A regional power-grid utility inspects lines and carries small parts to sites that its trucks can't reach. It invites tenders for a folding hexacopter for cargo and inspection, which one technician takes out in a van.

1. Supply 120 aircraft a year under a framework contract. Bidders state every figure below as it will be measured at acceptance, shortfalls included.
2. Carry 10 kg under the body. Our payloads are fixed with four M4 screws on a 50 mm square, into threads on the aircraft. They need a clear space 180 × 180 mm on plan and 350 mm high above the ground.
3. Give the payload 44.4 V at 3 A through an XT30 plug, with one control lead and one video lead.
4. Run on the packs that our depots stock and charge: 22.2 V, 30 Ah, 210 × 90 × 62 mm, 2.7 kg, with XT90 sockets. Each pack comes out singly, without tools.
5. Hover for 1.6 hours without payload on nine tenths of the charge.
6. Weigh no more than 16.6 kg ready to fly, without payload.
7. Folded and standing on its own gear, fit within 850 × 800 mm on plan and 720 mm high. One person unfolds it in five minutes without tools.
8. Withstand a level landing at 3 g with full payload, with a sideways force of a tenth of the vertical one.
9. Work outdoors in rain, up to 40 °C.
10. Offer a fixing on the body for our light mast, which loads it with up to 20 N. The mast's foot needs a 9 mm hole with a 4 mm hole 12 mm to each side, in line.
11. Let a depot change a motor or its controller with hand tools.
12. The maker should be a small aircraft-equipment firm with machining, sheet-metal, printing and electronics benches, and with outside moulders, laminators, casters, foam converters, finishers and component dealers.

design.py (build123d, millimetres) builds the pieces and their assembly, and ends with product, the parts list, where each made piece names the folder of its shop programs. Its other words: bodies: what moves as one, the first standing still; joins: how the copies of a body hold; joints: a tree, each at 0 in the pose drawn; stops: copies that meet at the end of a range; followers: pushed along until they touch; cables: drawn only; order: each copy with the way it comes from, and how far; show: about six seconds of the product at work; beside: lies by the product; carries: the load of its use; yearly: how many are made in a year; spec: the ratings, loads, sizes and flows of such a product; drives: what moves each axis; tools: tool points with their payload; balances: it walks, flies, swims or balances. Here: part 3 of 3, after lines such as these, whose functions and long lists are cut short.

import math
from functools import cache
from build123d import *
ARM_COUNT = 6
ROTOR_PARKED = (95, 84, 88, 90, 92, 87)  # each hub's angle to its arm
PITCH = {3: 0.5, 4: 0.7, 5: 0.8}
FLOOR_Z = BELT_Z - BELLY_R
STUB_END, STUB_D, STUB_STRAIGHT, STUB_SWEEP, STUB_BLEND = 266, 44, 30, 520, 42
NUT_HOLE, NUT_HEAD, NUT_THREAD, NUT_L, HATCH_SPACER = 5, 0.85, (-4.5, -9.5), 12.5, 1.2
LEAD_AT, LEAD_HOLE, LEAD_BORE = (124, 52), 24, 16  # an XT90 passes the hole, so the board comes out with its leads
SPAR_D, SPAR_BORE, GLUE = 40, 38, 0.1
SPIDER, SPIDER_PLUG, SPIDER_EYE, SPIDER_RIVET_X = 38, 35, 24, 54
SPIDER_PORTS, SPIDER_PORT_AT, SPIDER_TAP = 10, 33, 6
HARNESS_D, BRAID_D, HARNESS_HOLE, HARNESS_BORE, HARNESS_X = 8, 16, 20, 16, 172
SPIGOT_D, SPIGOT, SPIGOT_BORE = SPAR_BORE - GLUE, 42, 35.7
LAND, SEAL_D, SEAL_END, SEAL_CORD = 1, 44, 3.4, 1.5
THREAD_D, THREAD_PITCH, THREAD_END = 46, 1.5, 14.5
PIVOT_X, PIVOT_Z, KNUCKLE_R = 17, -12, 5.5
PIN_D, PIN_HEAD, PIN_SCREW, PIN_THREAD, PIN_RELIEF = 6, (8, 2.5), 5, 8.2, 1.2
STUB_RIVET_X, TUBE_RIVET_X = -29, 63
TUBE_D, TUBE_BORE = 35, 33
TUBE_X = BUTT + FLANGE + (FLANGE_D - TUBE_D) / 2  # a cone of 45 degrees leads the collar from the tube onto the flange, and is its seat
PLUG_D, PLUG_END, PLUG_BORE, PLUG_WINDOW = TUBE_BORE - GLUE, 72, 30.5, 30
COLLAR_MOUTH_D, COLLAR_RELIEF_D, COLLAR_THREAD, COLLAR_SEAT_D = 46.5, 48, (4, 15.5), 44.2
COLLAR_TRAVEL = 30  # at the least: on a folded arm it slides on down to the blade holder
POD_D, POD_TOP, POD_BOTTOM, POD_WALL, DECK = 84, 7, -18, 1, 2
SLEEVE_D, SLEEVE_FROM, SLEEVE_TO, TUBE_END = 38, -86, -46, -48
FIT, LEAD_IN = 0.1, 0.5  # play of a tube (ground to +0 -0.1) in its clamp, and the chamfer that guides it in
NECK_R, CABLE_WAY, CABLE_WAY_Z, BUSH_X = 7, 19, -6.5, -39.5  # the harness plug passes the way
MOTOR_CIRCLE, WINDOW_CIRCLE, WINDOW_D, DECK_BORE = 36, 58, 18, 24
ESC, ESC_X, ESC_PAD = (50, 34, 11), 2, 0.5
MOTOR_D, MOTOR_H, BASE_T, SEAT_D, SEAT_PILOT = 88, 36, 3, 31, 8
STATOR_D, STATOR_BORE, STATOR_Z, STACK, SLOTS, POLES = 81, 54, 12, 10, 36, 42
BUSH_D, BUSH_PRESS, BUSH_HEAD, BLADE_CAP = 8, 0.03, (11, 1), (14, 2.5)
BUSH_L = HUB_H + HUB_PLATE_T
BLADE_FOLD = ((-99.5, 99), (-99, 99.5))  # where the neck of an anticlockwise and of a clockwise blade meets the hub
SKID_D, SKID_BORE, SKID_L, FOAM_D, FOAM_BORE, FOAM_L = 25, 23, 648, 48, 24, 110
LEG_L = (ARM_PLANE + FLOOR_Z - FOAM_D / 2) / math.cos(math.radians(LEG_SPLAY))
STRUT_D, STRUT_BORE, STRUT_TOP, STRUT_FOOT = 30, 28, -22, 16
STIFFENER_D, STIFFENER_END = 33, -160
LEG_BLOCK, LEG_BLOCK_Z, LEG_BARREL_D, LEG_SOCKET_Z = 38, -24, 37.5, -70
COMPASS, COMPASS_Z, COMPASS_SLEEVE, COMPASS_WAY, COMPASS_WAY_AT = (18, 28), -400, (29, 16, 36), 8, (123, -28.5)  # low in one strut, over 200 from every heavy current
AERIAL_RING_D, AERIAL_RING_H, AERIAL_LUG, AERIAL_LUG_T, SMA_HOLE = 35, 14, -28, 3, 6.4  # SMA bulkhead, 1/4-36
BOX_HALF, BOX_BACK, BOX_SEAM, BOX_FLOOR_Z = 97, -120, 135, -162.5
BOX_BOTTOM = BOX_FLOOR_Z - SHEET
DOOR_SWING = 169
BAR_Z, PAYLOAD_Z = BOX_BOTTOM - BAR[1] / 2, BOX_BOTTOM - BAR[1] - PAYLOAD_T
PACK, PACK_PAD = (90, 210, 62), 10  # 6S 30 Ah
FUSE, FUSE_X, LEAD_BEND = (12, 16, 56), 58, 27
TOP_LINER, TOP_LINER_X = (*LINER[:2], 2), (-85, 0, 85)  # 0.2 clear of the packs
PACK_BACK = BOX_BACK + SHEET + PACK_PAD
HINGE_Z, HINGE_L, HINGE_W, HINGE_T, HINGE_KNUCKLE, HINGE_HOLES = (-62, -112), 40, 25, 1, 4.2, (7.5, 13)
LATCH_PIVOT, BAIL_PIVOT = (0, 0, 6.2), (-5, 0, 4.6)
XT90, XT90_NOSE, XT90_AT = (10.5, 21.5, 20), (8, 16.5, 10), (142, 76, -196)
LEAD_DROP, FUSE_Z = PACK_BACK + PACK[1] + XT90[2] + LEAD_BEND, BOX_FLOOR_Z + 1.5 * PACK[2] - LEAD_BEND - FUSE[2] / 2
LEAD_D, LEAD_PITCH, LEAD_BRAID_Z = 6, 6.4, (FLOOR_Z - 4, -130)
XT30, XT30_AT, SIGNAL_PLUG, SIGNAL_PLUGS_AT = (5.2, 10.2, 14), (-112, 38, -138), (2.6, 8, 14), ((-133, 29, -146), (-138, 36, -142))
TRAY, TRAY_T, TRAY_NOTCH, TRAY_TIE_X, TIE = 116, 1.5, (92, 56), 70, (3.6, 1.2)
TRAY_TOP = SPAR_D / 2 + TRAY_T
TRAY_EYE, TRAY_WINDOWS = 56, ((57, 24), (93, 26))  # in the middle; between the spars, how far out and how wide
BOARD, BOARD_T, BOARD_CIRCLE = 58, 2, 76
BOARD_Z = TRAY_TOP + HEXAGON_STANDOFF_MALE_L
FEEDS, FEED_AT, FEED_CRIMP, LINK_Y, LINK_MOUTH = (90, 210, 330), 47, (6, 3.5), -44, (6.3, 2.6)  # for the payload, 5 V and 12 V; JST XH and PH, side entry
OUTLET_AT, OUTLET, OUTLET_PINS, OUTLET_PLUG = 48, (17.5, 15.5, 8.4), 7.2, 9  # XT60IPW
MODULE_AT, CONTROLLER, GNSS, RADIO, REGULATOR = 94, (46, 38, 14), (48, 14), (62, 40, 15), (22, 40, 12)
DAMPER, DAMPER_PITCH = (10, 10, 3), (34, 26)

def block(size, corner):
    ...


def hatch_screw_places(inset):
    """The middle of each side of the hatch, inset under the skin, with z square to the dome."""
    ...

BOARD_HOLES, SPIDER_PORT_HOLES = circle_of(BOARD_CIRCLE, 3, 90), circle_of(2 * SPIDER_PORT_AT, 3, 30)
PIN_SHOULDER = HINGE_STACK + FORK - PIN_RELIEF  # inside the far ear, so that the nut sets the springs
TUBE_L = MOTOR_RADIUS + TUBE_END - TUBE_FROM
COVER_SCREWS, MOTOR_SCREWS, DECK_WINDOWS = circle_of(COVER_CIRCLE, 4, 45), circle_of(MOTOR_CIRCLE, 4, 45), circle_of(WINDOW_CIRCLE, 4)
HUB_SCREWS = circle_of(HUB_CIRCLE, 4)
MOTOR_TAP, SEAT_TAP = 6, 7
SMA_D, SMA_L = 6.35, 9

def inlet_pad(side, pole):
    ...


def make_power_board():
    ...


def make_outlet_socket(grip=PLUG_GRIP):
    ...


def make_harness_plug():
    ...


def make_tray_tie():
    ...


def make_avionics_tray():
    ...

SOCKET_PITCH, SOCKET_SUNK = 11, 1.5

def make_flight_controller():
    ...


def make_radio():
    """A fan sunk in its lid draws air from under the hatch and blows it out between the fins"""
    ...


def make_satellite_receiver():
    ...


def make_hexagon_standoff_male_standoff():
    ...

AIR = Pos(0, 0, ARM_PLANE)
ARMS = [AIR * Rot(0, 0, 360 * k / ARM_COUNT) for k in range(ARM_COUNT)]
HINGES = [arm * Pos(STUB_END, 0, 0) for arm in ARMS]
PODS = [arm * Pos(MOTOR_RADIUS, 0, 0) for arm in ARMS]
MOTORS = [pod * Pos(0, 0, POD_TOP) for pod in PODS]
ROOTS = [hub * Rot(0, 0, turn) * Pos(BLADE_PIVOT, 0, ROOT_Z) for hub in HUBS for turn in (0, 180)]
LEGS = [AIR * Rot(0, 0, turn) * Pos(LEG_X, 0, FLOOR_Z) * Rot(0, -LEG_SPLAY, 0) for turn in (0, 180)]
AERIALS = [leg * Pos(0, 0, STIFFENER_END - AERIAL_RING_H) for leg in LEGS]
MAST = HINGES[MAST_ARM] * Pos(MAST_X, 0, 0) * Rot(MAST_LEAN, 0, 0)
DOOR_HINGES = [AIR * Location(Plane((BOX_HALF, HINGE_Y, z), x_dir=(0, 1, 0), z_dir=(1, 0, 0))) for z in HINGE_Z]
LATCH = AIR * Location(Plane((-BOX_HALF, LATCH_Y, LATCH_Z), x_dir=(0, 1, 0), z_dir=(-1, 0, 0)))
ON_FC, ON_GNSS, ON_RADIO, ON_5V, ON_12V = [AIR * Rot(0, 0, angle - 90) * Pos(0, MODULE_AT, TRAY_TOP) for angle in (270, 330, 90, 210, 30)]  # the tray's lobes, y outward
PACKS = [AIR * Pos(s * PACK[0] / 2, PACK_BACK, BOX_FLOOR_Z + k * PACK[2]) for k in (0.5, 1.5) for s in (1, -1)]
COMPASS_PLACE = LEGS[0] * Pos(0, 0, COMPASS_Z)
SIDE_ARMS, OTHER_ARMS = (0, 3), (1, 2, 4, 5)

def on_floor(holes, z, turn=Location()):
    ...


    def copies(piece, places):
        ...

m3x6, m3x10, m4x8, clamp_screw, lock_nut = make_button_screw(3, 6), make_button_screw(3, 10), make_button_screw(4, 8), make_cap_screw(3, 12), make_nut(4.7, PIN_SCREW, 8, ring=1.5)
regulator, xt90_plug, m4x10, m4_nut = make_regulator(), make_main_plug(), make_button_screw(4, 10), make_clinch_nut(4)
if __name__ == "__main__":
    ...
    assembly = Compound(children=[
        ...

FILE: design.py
        *copies(m3x6, on_floor(BOARD_HOLES, BOARD_Z + BOARD_T)),  # Board screw
        *copies(make_hexagon_standoff_male_standoff(), on_floor(BOARD_HOLES, TRAY_TOP)),  # Board foot
        AIR * Pos(0, 0, BOARD_Z) * make_power_board(),  # Power board-1
        *copies(make_outlet_socket(), [arm * Pos(OUTLET_AT, 0, BOARD_Z + BOARD_T) for arm in ARMS]),  # Outlet socket
        *copies(make_harness_plug(), [arm * Pos(OUTLET_AT, 0, BOARD_Z + BOARD_T) for arm in ARMS]),  # Harness plug
        AIR * Pos(0, 0, TRAY_TOP - TRAY_T) * make_avionics_tray(),  # Avionics tray-1
        *copies(make_tray_tie(), [arm * Pos(TRAY_TIE_X, 0, 0) for arm in ARMS]),  # Tray tie
        *copies(block(DAMPER, 1), [ON_FC * p for p in GridLocations(*DAMPER_PITCH, 2, 2)]),  # Damper
        ON_FC * Pos(0, 0, DAMPER[2]) * make_flight_controller(),  # Flight controller-1
        ON_GNSS * make_satellite_receiver(),  # Satellite receiver-1
        ON_RADIO * make_radio(),  # Radio-1
        ON_5V * regulator,  # Regulator 5 V-1
        ON_12V * regulator,  # Regulator 12 V-1
    ])


# ---------------------------------------------------------------- the product
def spot(place, point=(0, 0, 0)):
    return [round(v, 3) for v in (place * Pos(*point)).position]


def way(place, direction):
    return [round(v, 5) for v in ((place * Pos(*direction)).position - place.position).normalized()]


def one(name, k):
    return f"{name}-{k + 1}"


def each(name, k, per):
    """The copies of a piece that belong to arm, leg or side k."""
    return [one(name, k * per + j) for j in range(per)]


def every(name, count):
    return each(name, 0, count)


def blade_name(j):
    return one(("Blade CCW", "Blade CW")[j // 2 % 2], j // 4 * 2 + j % 2)


def spar_name(k):
    return one("Side spar", SIDE_ARMS.index(k)) if k in SIDE_ARMS else one("Spar", OTHER_ARMS.index(k))


def put(names, direction=None, travel=20, place=AIR):
    names = [names] if isinstance(names, str) else names
    return {"put": names, "from": way(place, direction), "travel": travel} if direction else {"put": names}


def made(name, material, finish, **more):
    return {name: {"folder": name.lower().replace(" ", "_"), "material": material, "finish": finish, **more}}


def bought(name, title, finish=None, material=None, grams=None, **more):
    entry = {"bought": title, "finish": finish, "material": material, "grams": grams, **more}
    return {name: {key: value for key, value in entry.items() if value is not None}}


def thread(male, d, start, end, pitch=None):
    return {"male": male, "d": d, "pitch": pitch or PITCH[d], "from": list(start), "to": list(end)}


def taps(d, spots, z0, z1):
    return [thread(False, d, (x, y, z0), (x, y, z1)) for x, y in spots]


def cable(d, finish, *points):
    """points: (body, place, point, direction)."""
    return {"d": d, "finish": finish, "through": [[body, spot(place, point), way(place, direction)] for body, place, point, direction in points]}


def fixed(*points):
    return [("frame", AIR, point, direction) for point, direction in points]


X, Y, Z, MINUS_X, MINUS_Y, MINUS_Z = (1, 0, 0), (0, 1, 0), (0, 0, 1), (-1, 0, 0), (0, -1, 0), (0, 0, -1)
AL, AL_HARD, AL_SHEET, PANEL = "aluminium 6061-T6", "aluminium 7075-T6", "aluminium 5052-H32", "phenolic laminate"

BLACK, CARBON, WHITE, BRIGHT, YELLOW = "black anodised", "#1e1f21 plastic", "white paint", "stainless steel", "#e8b020 plastic"
MOTOR = "brushless outrunner motor 8110, 100 KV, 44 V, 45 A peak, bearings 6802"
TOGGLE = "draw latch with wire bail, 50 long, zinc steel, 300 N"
BLADE = "folding propeller blade for a 30 inch rotor, carbon fibre, sleeved eye 8 x 6, one of a balanced pair"
BUTT_HINGE = "butt hinge 40 x 25 x 1, steel, 2 screws a leaf, 4 kg a pair"
SIX, TWO = range(ARM_COUNT), range(2)
FOLD_TO = [88 if k in SIDE_ARMS else 90 for k in SIX]  # the side arms come to rest on the legs
COLLAR_TURN = 360 * COLLAR_TRAVEL / THREAD_PITCH

PIECES = {
    **made("Shell", "PA6", WHITE), **made("Hatch", "ASA", WHITE),
    **{name: made(name, AL_SHEET, CARBON.replace("plastic", "paint"))[name] for name in ("Hinge side", "Latch side", "Box floor", "Box top", "Box back", "Door")},
    **made("Spider", AL, BLACK, threads=taps(3, BOARD_HOLES, SPAR_D / 2, SPAR_D / 2 - SPIDER_TAP)), **made("Avionics tray", PANEL, CARBON),
    **made("Body fitting", AL_HARD, BLACK, threads=[thread(True, THREAD_D, (SEAL_END, 0, 0), (THREAD_END, 0, 0), THREAD_PITCH)]),
    **made("Arm fitting", AL_HARD, BLACK),
    **made("Lock collar", AL, BLACK, threads=[thread(False, THREAD_D, (COLLAR_THREAD[0], 0, 0), (COLLAR_THREAD[1], 0, 0), THREAD_PITCH)]),
    **made("Hinge pin", "alloy steel 42CrMo4", "zinc steel", threads=[thread(True, PIN_SCREW, (0, 0, -PIN_SHOULDER - PIN_RELIEF), (0, 0, -PIN_SHOULDER - PIN_THREAD))]),
    **{name: made(name, AL, BLACK)[name] for name in ("Motor pod", "Leg socket", "Tee fitting", "Antenna clamp", "Mast clamp", "Mast clamp cap", "Cross bar")},
    **made("Pod cover", AL_SHEET, BLACK), **made("Payload plate", AL_SHEET, BLACK), **made("Mast bracket", AL_SHEET, "aluminium"),
    **made("Hub", AL_HARD, "aluminium"), **made("Hub plate", AL_HARD, "aluminium"),
    **made("Blade bush", AL_HARD, "aluminium", threads=taps(4, [(0, 0)], BUSH_L, -BUSH_HEAD[1])),
    **{name: made(name, "foam", "#343537 plastic")[name] for name in ("Skid sleeve", "Back pad", "Pack liner", "Top liner", "Blade holder", "Compass sleeve")},
    **made("Door stop", "rubber EPDM", "black rubber"), **made("Power board", "FR4", "green plastic"),
    **bought("Blade CCW", f"{BLADE}, anticlockwise", "#55575c plastic", "carbon fibre", 45), **bought("Blade CW", f"{BLADE}, clockwise", "#55575c plastic", "carbon fibre", 45),
    **{name: bought(name, f"carbon fibre tube {outside:g} x {inside:g}, 3K twill, ground, cut to {length:.0f}", CARBON, "carbon fibre", grams)[name] for name, outside, inside, length, grams in (
        ("Spar", SPAR_D, SPAR_BORE, STUB_END - SPIDER, 42), ("Side spar", SPAR_D, SPAR_BORE, STUB_END - SPIDER, 42), ("Arm tube", TUBE_D, TUBE_BORE, TUBE_L, 73),
        ("Strut", STRUT_D, STRUT_BORE, LEG_L + STRUT_TOP - STRUT_FOOT, 72), ("Strut stiffener", STIFFENER_D, STRUT_D + 2 * FIT, STRUT_TOP - STIFFENER_END, 29), ("Skid", SKID_D, SKID_BORE, SKID_L, 73))},
    **bought("Skid plug", "tube end plug or cap, plug for tube dia. 25 x 1-2.5", "black plastic", "polyethylene", 2.9),
    **bought("Hatch gasket", "self-adhesive soft EPDM foam tape 5 x 3", "black rubber", "foam", 1.5),
    **bought("Hatch spacer", "self-adhesive nylon washer 3.2 x 7 x 1.2", "white plastic", "PA6", 0.04),
    **bought("Hatch nut", "blind rivet nut M3, flat head, closed end, sheet 1.5-3, aluminium", "aluminium", "aluminium", 0.5, threads=taps(3, [(0, 0)], *NUT_THREAD)),
    **bought("Lead grommet", "push-in rubber grommet, 24 hole, 16 bore, for a 2 wall", "black rubber", "rubber", 2.2, flexible=True),
    **bought("Spar grommet", "slit rubber grommet, 20 hole, 16 bore, for a 1 wall", "black rubber", "rubber", 0.8, flexible=True),
    **{name: bought(name, f"aluminium blind rivet 3 x {length}, domed head", "aluminium", "aluminium", 0.3, set=True)[name] for name, length in (("Stub rivet", 8), ("Tube rivet", 6), ("Pod rivet", 6), ("Spider rivet", 6), ("Leg rivet", 6))},
    **bought("Cable bush", "rubber cable grommet, slit sleeve type, 19 hole, 12 bore", "black rubber", "rubber", 2),
    **bought("Compass grommet", "rubber cable grommet, slit sleeve type, 8 hole, 4 bore", "black rubber", "rubber", 0.5),
    **bought("Stub grommet", "rubber cable grommet, sleeve type, 35.5 hole, 20 bore", "black rubber", "rubber", 2.6),
    **bought("Collar seal", "ORING 44x1.5"), **bought("Hinge washer", "vulcanised fibre friction washer 6.2 x 11 x 0.5", "#5a2a22 plastic", "vulcanised fibre", 0.04),
    **bought("Hinge spring", "disc spring DIN 2093 A, 12.5 x 6.2 x 0.7, 660 N", BRIGHT, "stainless spring steel", 0.5),
    **bought("Blade cap", "countersunk washer M4, 14 x 2.5, aluminium", "aluminium", "aluminium", 0.7),
    **bought("Blade washer", "nylon shim washer 8.4 x 18 x 0.5", "white plastic", "PA6", 0.11),
    **bought("Blade spring", "disc spring DIN 2093 C, 16 x 8.2 x 0.4, 155 N", BRIGHT, "stainless spring steel", 0.47),
    **{name: bought(name, title, finish)[name] for title, finish, names in (
        ("ISO7380 M3x4", BRIGHT, ["Fitting screw"]), ("ISO7380 M3x6", BRIGHT, ["Cover screw", "Board screw"]),
        ("ISO7380 M3x12", BRIGHT, ["Hatch screw"]), ("ISO7380 M3x10", "blackened steel", ["Hub screw", "Mast bracket screw"]), ("ISO7380 M3x20", "blackened steel", ["Hub plate screw"]),
        ("ISO7380 M4x8", BRIGHT, ["Motor screw", "Hanger screw"]), ("ISO7380 M4x10", "blackened steel", ["Cross bar screw"]), ("ISO10642 M4x10", "blackened steel", ["Payload screw"]),
        ("ISO4762 M3x12", BRIGHT, ["Pod clamp screw", "Leg clamp screw", "Tee clamp screw", "Antenna clamp screw"]), ("ISO4762 M3x10", BRIGHT, ["Mast clamp screw"]),
        ("ISO10642 M4x12", "zinc steel", ["Blade screw"]), ("ISO7040 M5", BRIGHT, ["Hinge nut"]),
        ("CLINCH M3", BRIGHT, ["Fitting nut"]), ("CLINCH M4", BRIGHT, ["Hanger nut", "Payload nut"])) for name in names},
    **bought("Motor base", MOTOR, BLACK, "aluminium", 42, threads=taps(4, MOTOR_SCREWS, 0, MOTOR_TAP + 1)),
    **bought("Motor stator", MOTOR, "steel", "electrical steel", 92), **bought("Motor winding", MOTOR, "copper", "copper", 52),
    **bought("Motor bell", MOTOR, "#303236 paint", "aluminium", 33, threads=taps(3, HUB_SCREWS, MOTOR_H, MOTOR_H - SEAT_TAP)),
    **bought("Motor magnet ring", MOTOR, "#303236 paint", "neodymium on steel", 75), **bought("Motor retainer", MOTOR, "aluminium", "aluminium", 2),
    **bought("Motor bearing outer ring", MOTOR, "steel", "bearing steel", 4.5), **bought("Motor bearing inner ring", MOTOR, "steel", "bearing steel", 2.5),
    **bought("Speed controller", "potted sensorless brushless speed controller, 12S 50 V, 60 A", "black plastic", "potted board", 38),
    **bought("Thermal pad", "self-adhesive thermal pad 50 x 34 x 0.5", "grey plastic", "acrylic", 1.5),
    **bought("Antenna", "2.4 GHz rod antenna with knuckle, SMA bulkhead", "black plastic", "ABS", 16, threads=[thread(True, SMA_D, (0, 0, 0), (0, 0, SMA_L), 0.706)]),
    **bought("Antenna nut", "SMA panel nut 1/4-36", "brass", "brass", 0.4, threads=[thread(False, SMA_D, (0, 0, 0), (0, 0, 2), 0.706)]),
    **bought("Hinge fixed leaf", BUTT_HINGE, "zinc steel", "zinc steel", 6.3), **bought("Hinge moving leaf", BUTT_HINGE, "zinc steel", "zinc steel", 4.5),
    **bought("Latch base", TOGGLE, "zinc steel", "zinc steel", 3.6), **bought("Latch lever", TOGGLE, "zinc steel", "zinc steel", 4.9), **bought("Latch bail", TOGGLE, "zinc steel", "zinc steel", 1.8),
    **bought("Catch plate", "catch plate for toggle latch 50, 18 wide, zinc steel, 400 N", "zinc steel", "zinc steel", 2),
    **bought("Battery pack", "lithium battery pack 6S 22.2 V 30 Ah, with protection board and thermistor, XT90 and balance sockets and a pull loop", "#2b3a55 plastic", "lithium pouch cells", 2700),
    **bought("Pack strap", "hook-and-loop strap 25 x 1, self-adhesive ends", "black rubber", "webbing", 12, flexible=True),
    **bought("Pack fuse", "in-line MIDI fuse 80 A 58 V, with lugs and sleeve", "black plastic", "PA6", 17), **bought("Lead tie", "cable tie 3.6 x 100, trimmed", "black plastic", "PA6", 0.4, flexible=True),
    **bought("Tray tie", "cable tie 3.6 x 200, trimmed", "black plastic", "PA6", 0.7, flexible=True),
    **{name: bought(name, "XT90 plug, male, 90 A, 120 A briefly", YELLOW, "PA6", 7)[name] for name in ("Main plug", "Link plug")},
    **bought("Pack plug", "XT90-S anti-spark plug, female, 90 A, 120 A briefly", YELLOW, "PA6", 8),
    **bought("Outlet socket", "XT60I board socket with signal pin, 60 A", YELLOW, "PA6", 4), **bought("Harness plug", "XT60I cable plug with signal pin, 60 A", YELLOW, "PA6", 4),
    **bought("Payload plug", "XT30 plug, female, 15 A", YELLOW, "PA6", 1), **bought("Signal plug", "three-way servo plug, 2.54 pitch", "black plastic", "PA6", 0.4),
    **bought("Board foot", "male-female hexagon standoff M3 x 6 + 6, 5.5 across flats, brass", "brass", "brass", 1.41,
             threads=[thread(True, 3, (0, 0, -0.75), (0, 0, -6)), *taps(3, [(0, 0)], 6, 1.5)]),
    **bought("Damper", "self-adhesive damping pad 10 x 10 x 3", "#3a78c2 plastic", "foam", 0.15),
    **bought("Flight controller", "flight controller with two inertial units and barometer, 5 V 2.5 W", "#d9731a plastic", "ABS", 35),
    **bought("Satellite receiver", "GNSS receiver, 5 V 0.8 W", "black plastic", "ABS", 30), **bought("Compass", "potted three-axis compass module, 5 V 0.05 W", "black plastic", "potted board", 8),
    **bought("Radio", "radio and video link, 2.4 GHz, 12 V 6 W, finned case with its own fan", "dark grey paint", "aluminium", 58),
    **bought("Regulator 5 V", "step-down regulator module, 60 V in, 5 V 3 A out", "#c0281e paint", "aluminium", 16),
    **bought("Regulator 12 V", "step-down regulator module, 60 V in, 12 V 3 A out", "#c0281e paint", "aluminium", 16),
}

MOTOR_FIXED = (("Motor base", 1), ("Motor stator", 1), ("Motor winding", 1), ("Motor bearing outer ring", 2))
MOTOR_TURNING = (("Motor bell", 1), ("Motor magnet ring", 1), ("Motor retainer", 1), ("Motor bearing inner ring", 2))
ON_ARM = (("Arm fitting", 1), ("Hinge washer", 2), ("Arm tube", 1), ("Tube rivet", 2), ("Motor pod", 1), ("Pod clamp screw", 2), ("Pod rivet", 1), ("Cable bush", 1), ("Pod cover", 1), ("Cover screw", 4), ("Thermal pad", 1),
          ("Speed controller", 1), ("Motor screw", 4), *MOTOR_FIXED)
ON_ROTOR = (("Hub", 1), ("Hub plate", 1), ("Hub screw", 2), ("Hub plate screw", 2), ("Blade washer", 4), ("Blade spring", 2), ("Blade bush", 2), ("Blade cap", 2), ("Blade screw", 2), *MOTOR_TURNING)


def members(table, k):
    return [copy for name, per in table for copy in each(name, k, per)]


SIDES = ("Hinge side-1", "Latch side-1")
SCREWS, NUTS = every("Fitting screw", 12), every("Fitting nut", 12)
BODIES = {
    "frame": ["Shell-1"],
    **{f"arm {k + 1}": members(ON_ARM, k) for k in SIX},
    **{f"collar {k + 1}": [one("Lock collar", k)] for k in SIX},
    **{f"rotor {k + 1}": members(ON_ROTOR, k) for k in SIX},
    **{f"blade {j + 1}": [blade_name(j)] for j in range(len(ROOTS))},
    "door": ["Door-1", "Catch plate-1", *every("Hinge moving leaf", 2), *SCREWS[6:], *NUTS[6:]],
    "latch lever": ["Latch lever-1"], "latch bail": ["Latch bail-1"],
}

# Every screw in a metal thread without a lock nut is set in medium threadlocker
JOINS = [
    *[[nut, "Shell-1", "crimp"] for nut in every("Hatch nut", 6)], *[[spacer, "Hatch-1", "glue"] for spacer in every("Hatch spacer", 6)],
    ["Hatch gasket-1", "Shell-1", "glue"],
    *[[spar_name(k), other, how] for k in SIX for other, how in (("Spider-1", "glue"), (one("Body fitting", k), "glue"), ("Shell-1", "glue"), (one("Spar grommet", k), "snap"), (one("Tray tie", k), "tie"))],
    *[[one("Leg socket", k), one("Side spar", k), "glue"] for k in TWO], *[[tie, "Avionics tray-1", "tie"] for tie in every("Tray tie", 6)],
    *[[washer, one("Arm fitting", k), "glue"] for k in SIX for washer in each("Hinge washer", k, 2)],
    *[[bush, one("Hub", k), "press"] for k in SIX for bush in each("Blade bush", k, 2)],
    *[[one(a, k), one(b, k), how] for k in SIX for a, b, how in (("Arm fitting", "Arm tube", "glue"), ("Motor pod", "Arm tube", "clamp"), ("Thermal pad", "Pod cover", "glue"),
                                                                 ("Speed controller", "Thermal pad", "glue"), ("Cable bush", "Motor pod", "press"), ("Stub grommet", "Body fitting", "press"),
                                                                 ("Harness plug", "Outlet socket", "press"))],
    *[[socket, "Power board-1", "solder"] for socket in every("Outlet socket", 6)],
    *[[one(a, k), one(b, k), how] for k in TWO for a, b, how in (("Leg socket", "Strut stiffener", "clamp"), ("Strut stiffener", "Strut", "glue"), ("Tee fitting", "Strut", "clamp"),
                                                                 ("Tee fitting", "Skid", "glue"), ("Antenna clamp", "Strut", "clamp"), ("Main plug", "Pack plug", "press"))],
    *[[end, one("Skid", k), "press"] for k in TWO for end in each("Skid sleeve", k, 2) + each("Skid plug", k, 2)],
    *[[half, "Shell-1", "clamp"] for half in ("Mast clamp-1", "Mast clamp cap-1")],
    ["Compass-1", "Compass sleeve-1", "press"], ["Compass sleeve-1", "Strut-1", "press"], ["Compass grommet-1", "Leg socket-1", "press"],
    *[[panel, side, "weld"] for panel in ("Box floor-1", "Box top-1", "Box back-1") for side in SIDES],  # spot welds, 25 apart
    ["Box back-1", "Box floor-1", "weld"], ["Box back-1", "Box top-1", "weld"], *[[bar, "Box floor-1", "glue"] for bar in every("Cross bar", 2)],
    *[[part, side, how] for k, side in enumerate(SIDES) for name, how in (("Pack liner", "glue"), ("Hanger nut", "press")) for part in each(name, k, 2)],
    *[[nut, sheet, "press"] for sheet, nuts in ((SIDES[0], NUTS[:4]), (SIDES[1], NUTS[4:6]), ("Door-1", NUTS[6:]), ("Payload plate-1", every("Payload nut", 4))) for nut in nuts],
    *[[one("Link plug", k), one("Battery pack", k), "press"] for k in range(len(PACKS))],
    *[[liner, "Box top-1", "glue"] for liner in every("Top liner", len(TOP_LINER_X))],
    *[[grommet, "Shell-1", "snap"] for grommet in every("Lead grommet", 2)], ["Pack strap-1", "Hinge side-1", "glue"], ["Pack strap-1", "Latch side-1", "glue"],
    ["Back pad-1", "Box back-1", "glue"], ["Door stop-1", "Latch side-1", "glue"], *[[pad, unit, "glue"] for pad in every("Damper", 4) for unit in ("Avionics tray-1", "Flight controller-1")],
    *[[unit, "Avionics tray-1", "glue"] for unit in ("Satellite receiver-1", "Radio-1", "Regulator 5 V-1", "Regulator 12 V-1")],
]

LATCH_OPEN = {"latch lever": 100, "latch bail": 150}
JOINTS = [
    *[{"name": f"fold {k + 1}", "type": "hinge", "on": "frame", "moves": f"arm {k + 1}", "at": spot(HINGES[k], (PIVOT_X, 0, PIVOT_Z)), "axis": way(ARMS[k], Y), "range": [0, FOLD_TO[k]],
       "after": {f"collar {k + 1}": COLLAR_TURN, f"blade {2 * k + 1}": 90, f"blade {2 * k + 2}": -90}, "holds_by": [one("Lock collar", k), one("Arm fitting", k)]} for k in SIX],
    *[{"name": f"collar {k + 1}", "type": "screw", "on": f"arm {k + 1}", "moves": f"collar {k + 1}", "at": spot(HINGES[k]), "axis": way(ARMS[k], X), "pitch": THREAD_PITCH,
       "range": [0, COLLAR_TURN], "comes_out": True} for k in SIX],  # seven turns on the body fitting's thread, then it slides along the arm
    *[{"name": f"rotor {k + 1}", "type": "hinge", "on": f"arm {k + 1}", "moves": f"rotor {k + 1}", "at": spot(MOTORS[k]), "axis": Z} for k in SIX],
    *[{"name": f"blade {j + 1}", "type": "hinge", "on": f"rotor {j // 2 + 1}", "moves": f"blade {j + 1}", "at": spot(root), "axis": Z, "range": BLADE_FOLD[j // 2 % 2],
       "holds_by": [one("Blade washer", 2 * j + 1), blade_name(j)]} for j, root in enumerate(ROOTS)],
    {"name": "door", "type": "hinge", "on": "frame", "moves": "door", "at": spot(DOOR_HINGES[0], (0, 0, HINGE_KNUCKLE / 2)), "axis": MINUS_Z, "range": [0, DOOR_SWING], "after": LATCH_OPEN,
     "holds_by": ["Latch bail-1", "Catch plate-1"]},
    {"name": "latch lever", "type": "hinge", "on": "frame", "moves": "latch lever", "at": spot(LATCH, LATCH_PIVOT), "axis": way(LATCH, Y), "range": [0, 100], "holds_by": "hand"},  # shut, the bail's pull holds it 1.6 past centre
    {"name": "latch bail", "type": "hinge", "on": "latch lever", "moves": "latch bail", "at": spot(LATCH, BAIL_PIVOT), "axis": way(LATCH, MINUS_Y), "range": [0, 150], "holds_by": "hand"},  # shut, it lies in the catch's hook
]

STOPS = [
    *[{"joint": f"fold {k + 1}", "at": 0, "between": [one("Arm fitting", k), one("Body fitting", k)]} for k in SIX],
    *[{"joint": f"fold {k + 1}", "at": FOLD_TO[k], "between": [one("Arm fitting", k), one("Body fitting", k)] if k in OTHER_ARMS else [one("Pod cover", k), one("Tee fitting", SIDE_ARMS.index(k))]} for k in SIX],
    {"joint": "door", "at": DOOR_SWING, "between": [SCREWS[0], SCREWS[6]]},
    *[{"joint": f"blade {j + 1}", "at": end, "between": [blade_name(j), one("Hub", j // 2)]} for j in range(len(ROOTS)) for end in BLADE_FOLD[j // 2 % 2]],
]

# Electrics
#     -> XT90-S pairs (90 A each, 120 briefly; pulling them isolates the aircraft) -> 8 AWG leads -> a 100 A inlet with its own shunts for each string on the power board, so that a lost string is seen
#   motors 1 to 6, 64 N of thrust at 2700 rpm (23 A in the phases, 16.5 A from the bus), 102 N at 3420 rpm (37 A and 33 A):
#     power board outlet (XT60I) -> harness (14 AWG pair and signal wire in braid) -> 60 A controller in the pod -> three phase leads
#   5 V 3 A: fused feed -> 5 V regulator -> flight controller, and on through it to the satellite receiver and the compass
#   12 V 3 A: fused feed -> 12 V regulator -> radio, with a coaxial lead to each antenna
#   payload: fused feed of 44.4 V 3 A -> XT30; a control lead from the flight controller and a video lead to the radio; all three hang beside the left leg
#   flight controller: leads to the power board (six throttle signals, two currents and the voltage), the radio (arming, motor cut), the receiver and the compass
#   the motors have no brakes or encoders, and each controller stops when its signal is lost
BOARD_TOP = BOARD_Z + BOARD_T
COIL_R, COIL_PITCH, COIL_FROM, COIL_TURNS = 11, 100, 128, 3  # the harness lies coiled in the arm tube: 65 of slack, for the fold (27) or to let the pod's cover down
WIRE = {1: "red rubber", -1: "black rubber"}


def arm_cables(k):
    arm, hinge, body = ARMS[k], HINGES[k], f"arm {k + 1}"
    over_hinge = [("frame", hinge, (2, 0, 5), X), (body, hinge, (TUBE_X + 6, 0, 4), X), (body, hinge, (PLUG_END, 0, 2), X)]
    coil = [(body, hinge * Rot(90 * q, 0, 0), (COIL_FROM + q * COIL_PITCH / 4, 0, -COIL_R), (COIL_PITCH, math.tau * COIL_R, 0)) for q in range(4 * COIL_TURNS + 1)]
    yield cable(HARNESS_D, "#26282c rubber", ("frame", arm, (OUTLET_AT + OUTLET[0] + OUTLET_PLUG, 0, BOARD_TOP + OUTLET[2] / 2), X), ("frame", arm, (112, -13, 27), (1, -0.65, -0.45)),
                ("frame", arm, (146, -31, 6), (1, 0, -0.5)), ("frame", arm, (HARNESS_X, -SPAR_D / 2 + 0.5, 0), (1, 1.1, 0)), ("frame", arm, (STUB_END - SPIGOT, 0, 2), X),
                *over_hinge, *coil, (body, PODS[k], (TUBE_END - 4, 0, CABLE_WAY_Z), X), (body, PODS[k], (BUSH_X, 0, CABLE_WAY_Z), X),
                (body, PODS[k], (ESC_X - ESC[0] / 2, 0, -9.5), (1, 0, -0.35)))
    yield cable(BRAID_D, "#26282c rubber", ("frame", hinge, (STUB_RIVET_X, 0, 3), X), *over_hinge)  # a loose outer braid guards it where it shows
    for x in (-3.5, 0, 3.5):  # 16 AWG, long enough for the cover to hang aside; the bullet plugs that motor and controller come with are left undrawn
        yield cable(3, "black rubber", (body, PODS[k], (x + 4.5, -14, POD_BOTTOM + ESC_PAD + ESC[2] - 4), (0, 1, 1)), (body, PODS[k], (x + 3, 8, -4), Y),
                    (body, MOTORS[k], (x, WINDOW_CIRCLE / 2 + 1, 0), (0, 0.35, 1)), (body, MOTORS[k], (x, WINDOW_CIRCLE / 2 + 3, STATOR_Z - 4), Z))


def port(place, size, side, row=0, lift=0, way=1):
    """A module's socket on its +x or -x side; the cable leaves it, or with way -1 enters."""
    return "frame", place, (side * (size[0] / 2 - SOCKET_SUNK), row * SOCKET_PITCH, lift + size[2] / 2), (side * way, 0, 0)


def inner_port(place, size, side, lift=0, way=1):
    return "frame", place, (side * SOCKET_PITCH, SOCKET_SUNK - size[1] / 2, lift + size[2] / 2), (0, -way, 0)


def controller_port(side, row, way=1):
    return port(ON_FC, CONTROLLER, side, row, DAMPER[2], way)


def over(k, x, side):
    """A cable crosses above the harness of arm k."""
    return "frame", ARMS[k], (x, 0, min(39.5, 38 - 0.2 * (x - 100))), (0, side, 0)


def through_floor(s, dx, dy):
    """Down through a lead grommet, dx outboard of its middle."""
    return fixed(*[((s * (LEAD_AT[0] + dx), LEAD_AT[1] + dy, FLOOR_Z + z), MINUS_Z) for z in (8, -4)])


def feed(k):
    return "frame", AIR * Rot(0, 0, FEEDS[k]), (FEED_AT + FEED_CRIMP[0], 0, BOARD_TOP + FEED_CRIMP[1]), X


def side_cables(s):
    (px, py, pz), face = XT90_AT, PACK_BACK + PACK[1] + XT90[2]
    x, low, high = s * PACK[0] / 2, BOX_FLOOR_Z + PACK[2] / 2, BOX_FLOOR_Z + 1.5 * PACK[2]
    for pole in (1, -1):
        pad, lane = inlet_pad(s, pole), -s * pole
        dy = lane * LEAD_PITCH / 2
        yield cable(LEAD_D, WIRE[pole], *fixed(((*pad, BOARD_Z), MINUS_Z), ((*pad, TRAY_TOP - TRAY_T), MINUS_Z), ((pad[0] + s * 21, pad[1] + 6, -2), (s, 0.35, 0)), ((s * 103, 47 + dy, -3), (s, 0.25, 0)),
                                               *[((s * LEAD_AT[0], LEAD_AT[1] + dy, z), MINUS_Z) for z in (FLOOR_Z + 10, LEAD_BRAID_Z[1])], ((s * px, py + lane * 5, pz + XT90[2]), MINUS_Z)))
        out, start = s * FUSE_X if pole > 0 else x, [((s * FUSE_X, LEAD_DROP, FUSE_Z - FUSE[2] / 2), MINUS_Z)] if pole > 0 else [((x, face, low - 5), Y), ((x, LEAD_DROP, low - 5 - LEAD_BEND), MINUS_Z)]
        yield cable(LEAD_D, WIRE[pole], *fixed(*start, ((out, LEAD_DROP, BOX_BOTTOM - 20), MINUS_Z), ((s * 105, py + 28 + lane * 5, pz - 52 + pole * 4), (s, -0.7, 0)), ((s * px, py + lane * 5, pz - XT90[2]), Z)))
    yield cable(2 * LEAD_PITCH + 1, "#26282c rubber", *fixed(*[((s * LEAD_AT[0], LEAD_AT[1], z), MINUS_Z) for z in LEAD_BRAID_Z]))  # the braid over both
    yield cable(LEAD_D, WIRE[1], *fixed(((x, face, high + 5), Y), ((s * FUSE_X, LEAD_DROP, FUSE_Z + FUSE[2] / 2), MINUS_Z)))
    yield cable(LEAD_D, WIRE[1], *fixed(((x, face, low + 5), Y), ((x, face + PACK[2] / 2 - 5, (low + high) / 2), Z), ((x, face, high - 5), MINUS_Y)))  # the link in series
    yield cable(1.8, "black rubber", port(ON_RADIO, RADIO, s, 1), over(1 + (s < 0), 118, -s), *fixed(((s * 112, 68, 14), (s * 0.5, -0.5, -1))), *through_floor(s, 6, 3),
                *fixed(((s * 130, 42, -58), (0, -0.6, -1)), ((s * 123, 22, -130), (0, -0.2, -1))), ("frame", AERIALS[s < 0], (AERIAL_LUG, 0, SMA_L), MINUS_Z))


def avionics_cables():
    yield cable(2.5, "red rubber", feed(1), ("frame", ON_5V, (12, -26, 11), (1, 0.25, 0)), ("frame", ON_5V, (24, -12, 8), Y), port(ON_5V, REGULATOR, 1, way=-1))
    yield cable(2.5, "red rubber", feed(2), ("frame", ON_GNSS, (-14, -26, 13), (-1, 0.3, 0.1)), over(0, 88, 1), port(ON_12V, REGULATOR, 1, way=-1))
    yield cable(2.5, "red rubber", port(ON_5V, REGULATOR, -1), over(4, 106, 1), controller_port(1, 0, -1))
    yield cable(2.5, "red rubber", port(ON_12V, REGULATOR, -1), over(1, 106, 1), port(ON_RADIO, RADIO, 1, way=-1))
    yield cable(3, "grey rubber", *fixed(((0, LINK_Y - LINK_MOUTH[0], BOARD_TOP + LINK_MOUTH[1]), MINUS_Y)), inner_port(ON_FC, CONTROLLER, 1, DAMPER[2], -1))
    yield cable(3, "black rubber", inner_port(ON_RADIO, RADIO, 1), *fixed(*[((SOCKET_PITCH, y, BOARD_TOP + 9), MINUS_Y) for y in (50, -46)]), inner_port(ON_FC, CONTROLLER, -1, DAMPER[2], -1))
    yield cable(3, "black rubber", ("frame", ON_GNSS, (GNSS[0] / 2, 0, 5), X), over(5, 106, -1), controller_port(-1, 0, -1))
    x, z = COMPASS_WAY_AT
    yield cable(2.5, "black rubber", controller_port(-1, 1), over(5, 116, 1), *fixed(((112, -68, 12), (0.5, 0.5, -1)), ((x, -LEG_BLOCK, z), Y), ((x, -LEG_BLOCK / 3, z), Y)),
                ("frame", LEGS[0], (0, 0, -10), MINUS_Z), ("frame", COMPASS_PLACE, (0, 0, COMPASS[1] / 2), MINUS_Z))


def payload_cables():
    """All three go down through the free lobe of the tray."""
    lobe, window = AIR * Rot(0, 0, 60) * Pos(0, TRAY_WINDOWS[1][0], TRAY_TOP), TRAY_WINDOWS[1][1] / 4
    yield cable(3, "black rubber", feed(0), ("frame", ON_RADIO, (-14, -24, 13), (-1, 0.1, 0.1)), over(2, 80, 1), ("frame", lobe, (window, 0, 0), MINUS_Z), *fixed(((-106, 62, -6), (-1, 0, -1))),
                *through_floor(-1, -6.4, 0), *fixed(((*XT30_AT[:2], XT30_AT[2] + XT30[2]), MINUS_Z)))
    starts = ([controller_port(1, -1), over(4, 96, -1), over(3, 100, -1)], [port(ON_RADIO, RADIO, -1), over(2, 98, 1)])
    for start, way_down, dy, (x, y, z) in zip(starts, ((-window, 0, 0), (0, window, 0)), (-3, 0), SIGNAL_PLUGS_AT):
        yield cable(2.2, "#d9731a rubber", *start, ("frame", lobe, way_down, MINUS_Z), *fixed(((-108, 50 + dy, 4), (-1, 0, -0.2))), *through_floor(-1, 6, dy),
                    *fixed(((-137, 44 + 2 * dy, -62), (0, -0.4, -1)), ((x, y, z + SIGNAL_PLUG[2]), MINUS_Z)))


def pair(name, k, place, travel=14):
    """Two like fasteners that go in from opposite flanks."""
    return [put(copy, side, travel, place) for copy, side in zip(each(name, k, 2), (Y, MINUS_Y))]


def arm_steps(k):
    arm, n = ARMS[k], k + 1
    return [
        {"group": f"controller {n}", "steps": [put(one("Pod cover", k)), put(one("Thermal pad", k), Z), put(one("Speed controller", k), Z)]},
        {"group": f"pod {n}", "steps": [put(one("Motor pod", k)), {"put": [one("Cable bush", k)], "path": [[14 * v for v in way(arm, X)], [0, 0, -40]]},
                                        put(members(MOTOR_FIXED + MOTOR_TURNING, k), Z, 30), put(each("Motor screw", k, 4), MINUS_Z, 35),
                                        put(f"@controller {n}", MINUS_Z, 25), put(each("Cover screw", k, 4), MINUS_Z), put(each("Pod clamp screw", k, 2), Y, 25, arm)]},
        {"group": f"arm {n}", "steps": [put(one("Arm fitting", k)), *pair("Hinge washer", k, arm), put(one("Arm tube", k), X, 60, arm), *pair("Tube rivet", k, arm)]},
        {"group": f"pin {n}", "steps": [put(one("Hinge pin", k)), *[put(spring, MINUS_Y, 35, arm) for spring in each("Hinge spring", k, 2)[::-1]]]},
        put(f"@arm {n}", X, 40, arm), put(f"@pin {n}", Y, 40, arm), put(one("Hinge nut", k), MINUS_Y, 20, arm),
        put(one("Lock collar", k), X, TUBE_L + 40, arm), put(f"@pod {n}", X, 50, arm), put(one("Pod rivet", k), Y, 14, arm),
    ]


def propeller_steps(k):
    washers, roots = each("Blade washer", k, 4), (2 * k, 2 * k + 1)
    return [
        {"group": f"propeller {k + 1}", "steps": [put(one("Hub", k)), put(each("Blade bush", k, 2), MINUS_Z), put(washers[::2], Z), put([blade_name(j) for j in roots], Z), put(washers[1::2], Z),
                                                  *[put(each(name, k, per), Z) for name, per in (("Blade spring", 2), ("Hub plate", 1), ("Blade cap", 2), ("Blade screw", 2))]]},
        put(f"@propeller {k + 1}", Z), put(each("Hub screw", k, 2), Z), put(each("Hub plate screw", k, 2), Z, 30),
    ]


def frame_steps():
    """In a jig that holds shell, spider and sockets until the adhesive has cured."""
    steps = [put("Spider-1", Z, 90), put(every("Leg socket", 2), MINUS_Z, 70), *[put(spar_name(k), X, STUB_END, ARMS[k]) for k in SIX], put(every("Spider rivet", 6) + every("Leg rivet", 2), Z, 40)]
    for k, arm in enumerate(ARMS):
        steps += [{"group": f"stub {k + 1}", "steps": [put(one("Body fitting", k)), put(one("Stub grommet", k), MINUS_X, 15, arm)]}, put(f"@stub {k + 1}", X, 50, arm), *pair("Stub rivet", k, arm),
                  put(one("Collar seal", k), X, 30, arm), {"put": [one("Spar grommet", k)], "path": [[10 * v for v in way(arm, MINUS_Y)], [75 * v for v in way(arm, MINUS_X)], [0, 0, 90]]}]
    return steps


def leg_steps(k):
    leg = LEGS[k]
    compass = [] if k else [{"group": "compass", "steps": [put("Compass sleeve-1"), put("Compass-1", Z, 40, leg)]}, put("@compass", MINUS_Z, LEG_L + COMPASS_Z + 20, leg)]
    return [
        {"group": f"skid {k + 1}", "steps": [put(one("Tee fitting", k)), put(one("Skid", k), Y, SKID_L, leg), *pair("Skid plug", k, leg, 20), *pair("Skid sleeve", k, leg, FOAM_L + 10)]},
        {"group": f"leg {k + 1}", "steps": [put(one("Strut", k)), *compass, put(one("Strut stiffener", k), Z, 150, leg), put(one("Antenna clamp", k), MINUS_Z, LEG_L, leg), put(one("Antenna clamp screw", k), Y, 20, leg),
                                            put(one("Antenna", k), MINUS_Z, 15, leg), put(one("Antenna nut", k), Z, 15, leg), put(f"@skid {k + 1}", MINUS_Z, 50, leg), put(each("Tee clamp screw", k, 2), Y, 20, leg)]},
        put(f"@leg {k + 1}", MINUS_Z, 60, leg), put(each("Leg clamp screw", k, 2), Y, 20, leg),
    ]


LATCH_PARTS = ["Latch base-1", "Latch lever-1", "Latch bail-1"]
BOX_STEPS = [
    {"group": "hinge side", "steps": [put("Hinge side-1"), put(NUTS[:4] + each("Hanger nut", 0, 2), MINUS_X)]},
    {"group": "latch side", "steps": [put("Latch side-1"), put(NUTS[4:6] + each("Hanger nut", 1, 2), X)]},
    {"group": "payload plate", "steps": [put("Payload plate-1"), put(every("Payload nut", 4), Z)]},
    {"group": "box", "steps": [put("Box back-1"), put("Box floor-1", MINUS_Z), put("Box top-1", Z), put("@hinge side", X), put("@latch side", MINUS_X), put(every("Cross bar", 2), MINUS_Z),
                               *[put(each("Cross bar screw", k, 2), side) for k, side in enumerate((X, MINUS_X))], put("@payload plate", MINUS_Z), put(every("Payload screw", 4), MINUS_Z),
                               put("Back pad-1", Y, 280), put(each("Pack liner", 0, 2), MINUS_X), put([*each("Pack liner", 1, 2), "Door stop-1"], X), put(every("Top liner", len(TOP_LINER_X)), MINUS_Z),
                               *[put([one("Hinge fixed leaf", k), one("Hinge moving leaf", k)], X) for k in TWO], put(SCREWS[:4], X),
                               put(LATCH_PARTS, MINUS_X), {**put(SCREWS[4:6], MINUS_X), "aside": {"Latch lever-1": [0, 35, 0]}}]},
    put("@box", MINUS_Z, 40), *[put(each("Hanger screw", k, 2), side) for k, side in enumerate((X, MINUS_X))], *[put(pack, Y, 300) for pack in every("Battery pack", 4)],
    {"put": ["Pack strap-1"], "in_place": "tied"}, put(every("Link plug", 4) + every("Pack fuse", 2), Y, 80),
    {"group": "door", "steps": [put("Door-1"), put(NUTS[6:10], MINUS_X), put(NUTS[10:], X), put("Catch plate-1", MINUS_X), put(SCREWS[10:], MINUS_X)]},
    {**put("@door", Y, 80), "aside": {"Latch bail-1": [-14, 0, 0]}}, put(SCREWS[6:10], X),
]

ORDER = [
    put("Shell-1"), *[put(one("Hatch nut", k), Z, 15, place) for k, place in enumerate(hatch_screw_places(0))], put(every("Lead grommet", 2), MINUS_Z), *frame_steps(),
    put("Mast clamp-1", Z, 30, MAST), put("Mast clamp cap-1", MINUS_Z, 30, MAST), put(every("Mast clamp screw", 2), Z, 20, MAST),
    put("Mast bracket-1", Z, 15, MAST), put(every("Mast bracket screw", 2), Z, 15, MAST),
    *[step for k in TWO for step in leg_steps(k)], {"put": ["Compass grommet-1"], "path": [[0, -10, 0], [0, 0, 3], [-30, -15, 0], [0, 0, 90]]},
    {"group": "avionics", "steps": [put("Avionics tray-1"), put([*every("Damper", 4), "Satellite receiver-1", "Radio-1", "Regulator 5 V-1", "Regulator 12 V-1"], Z), put("Flight controller-1", Z)]},
    put("@avionics", Z, 60), put(every("Board foot", 3), Z, 40), {"put": every("Tray tie", 6), "in_place": "tied"},
    *BOX_STEPS, *[step for k in SIX for step in arm_steps(k)],
    {"group": "power board", "steps": [put("Power board-1"), put(every("Outlet socket", 6), Z)]}, put("@power board", Z, 40), put(every("Board screw", 3), Z),
    *[{"put": [one("Harness plug", k)], "path": [[9 * v for v in way(arm, X)], [0, 0, 40]]} for k, arm in enumerate(ARMS)],
    {"put": every("Lead tie", 2), "in_place": "tied"}, put("Hatch gasket-1", Z),
    {"group": "hatch", "steps": [put("Hatch-1"), put(every("Hatch spacer", 6), MINUS_Z)]}, put("@hatch", Z, 30),
    *[put(one("Hatch screw", k), Z, 15, place) for k, place in enumerate(hatch_screw_places(0))],
    *[step for k in SIX for step in propeller_steps(k)],
    put([*every("Main plug", 2), "Payload plug-1", *every("Signal plug", 2)], MINUS_Z), put(every("Pack plug", 2), MINUS_Z), put(every("Blade holder", 6), Z),
]

product = {
    "name": "Folding hexacopter for cargo and inspection",
    "yearly": 120,
    "pieces": PIECES,
    "bodies": BODIES,
    "joins": JOINS,
    "joints": JOINTS,
    "stops": STOPS,
    "followers": [{"joint": "latch bail", "between": ["Latch bail-1", "Catch plate-1"], "toward": -1}],
    "drives": [{"joint": f"rotor {k + 1}", "by": [one("Motor stator", k), one("Motor magnet ring", k)], "rated": 2.2, "peak": 3.5, "speed": 21000, "brake": False} for k in SIX],
    "tools": [{"on": "Payload plate-1", "at": spot(AIR, (0, 0, PAYLOAD_Z)), "payload_kg": 10}],
    "balances": True,
    "beside": every("Blade holder", 6),
    "cables": [*[c for k in SIX for c in arm_cables(k)], *side_cables(1), *side_cables(-1), *avionics_cables(), *payload_cables()],
    "order": ORDER,
    "show": [
        {"move": {f"rotor {k + 1}": (-1) ** k * 2160 + 90 - ROTOR_PARKED[k] for k in SIX}, "seconds": 3.5, "steady": True},
        {"move": {**{f"blade {j + 1}": (-1) ** j * 90 for j in range(len(ROOTS))}, **{f"collar {k + 1}": COLLAR_TURN for k in SIX}}, "seconds": 1.2},
        {"move": {f"fold {k + 1}": FOLD_TO[k] for k in SIX}, "seconds": 1.8},
    ],
    "carries": [{"on": ["Payload plate-1"], "newtons": 100}],
    "spec": {"grams": 16600,
             "volts": 44.4, "watts": 1500, "run_hours": 1.6,
             "loads": [{"on": "Motor base-1", "newtons": 100, "way": Z}]},  # full thrust; the two blades' pulls cancel in the hub
}
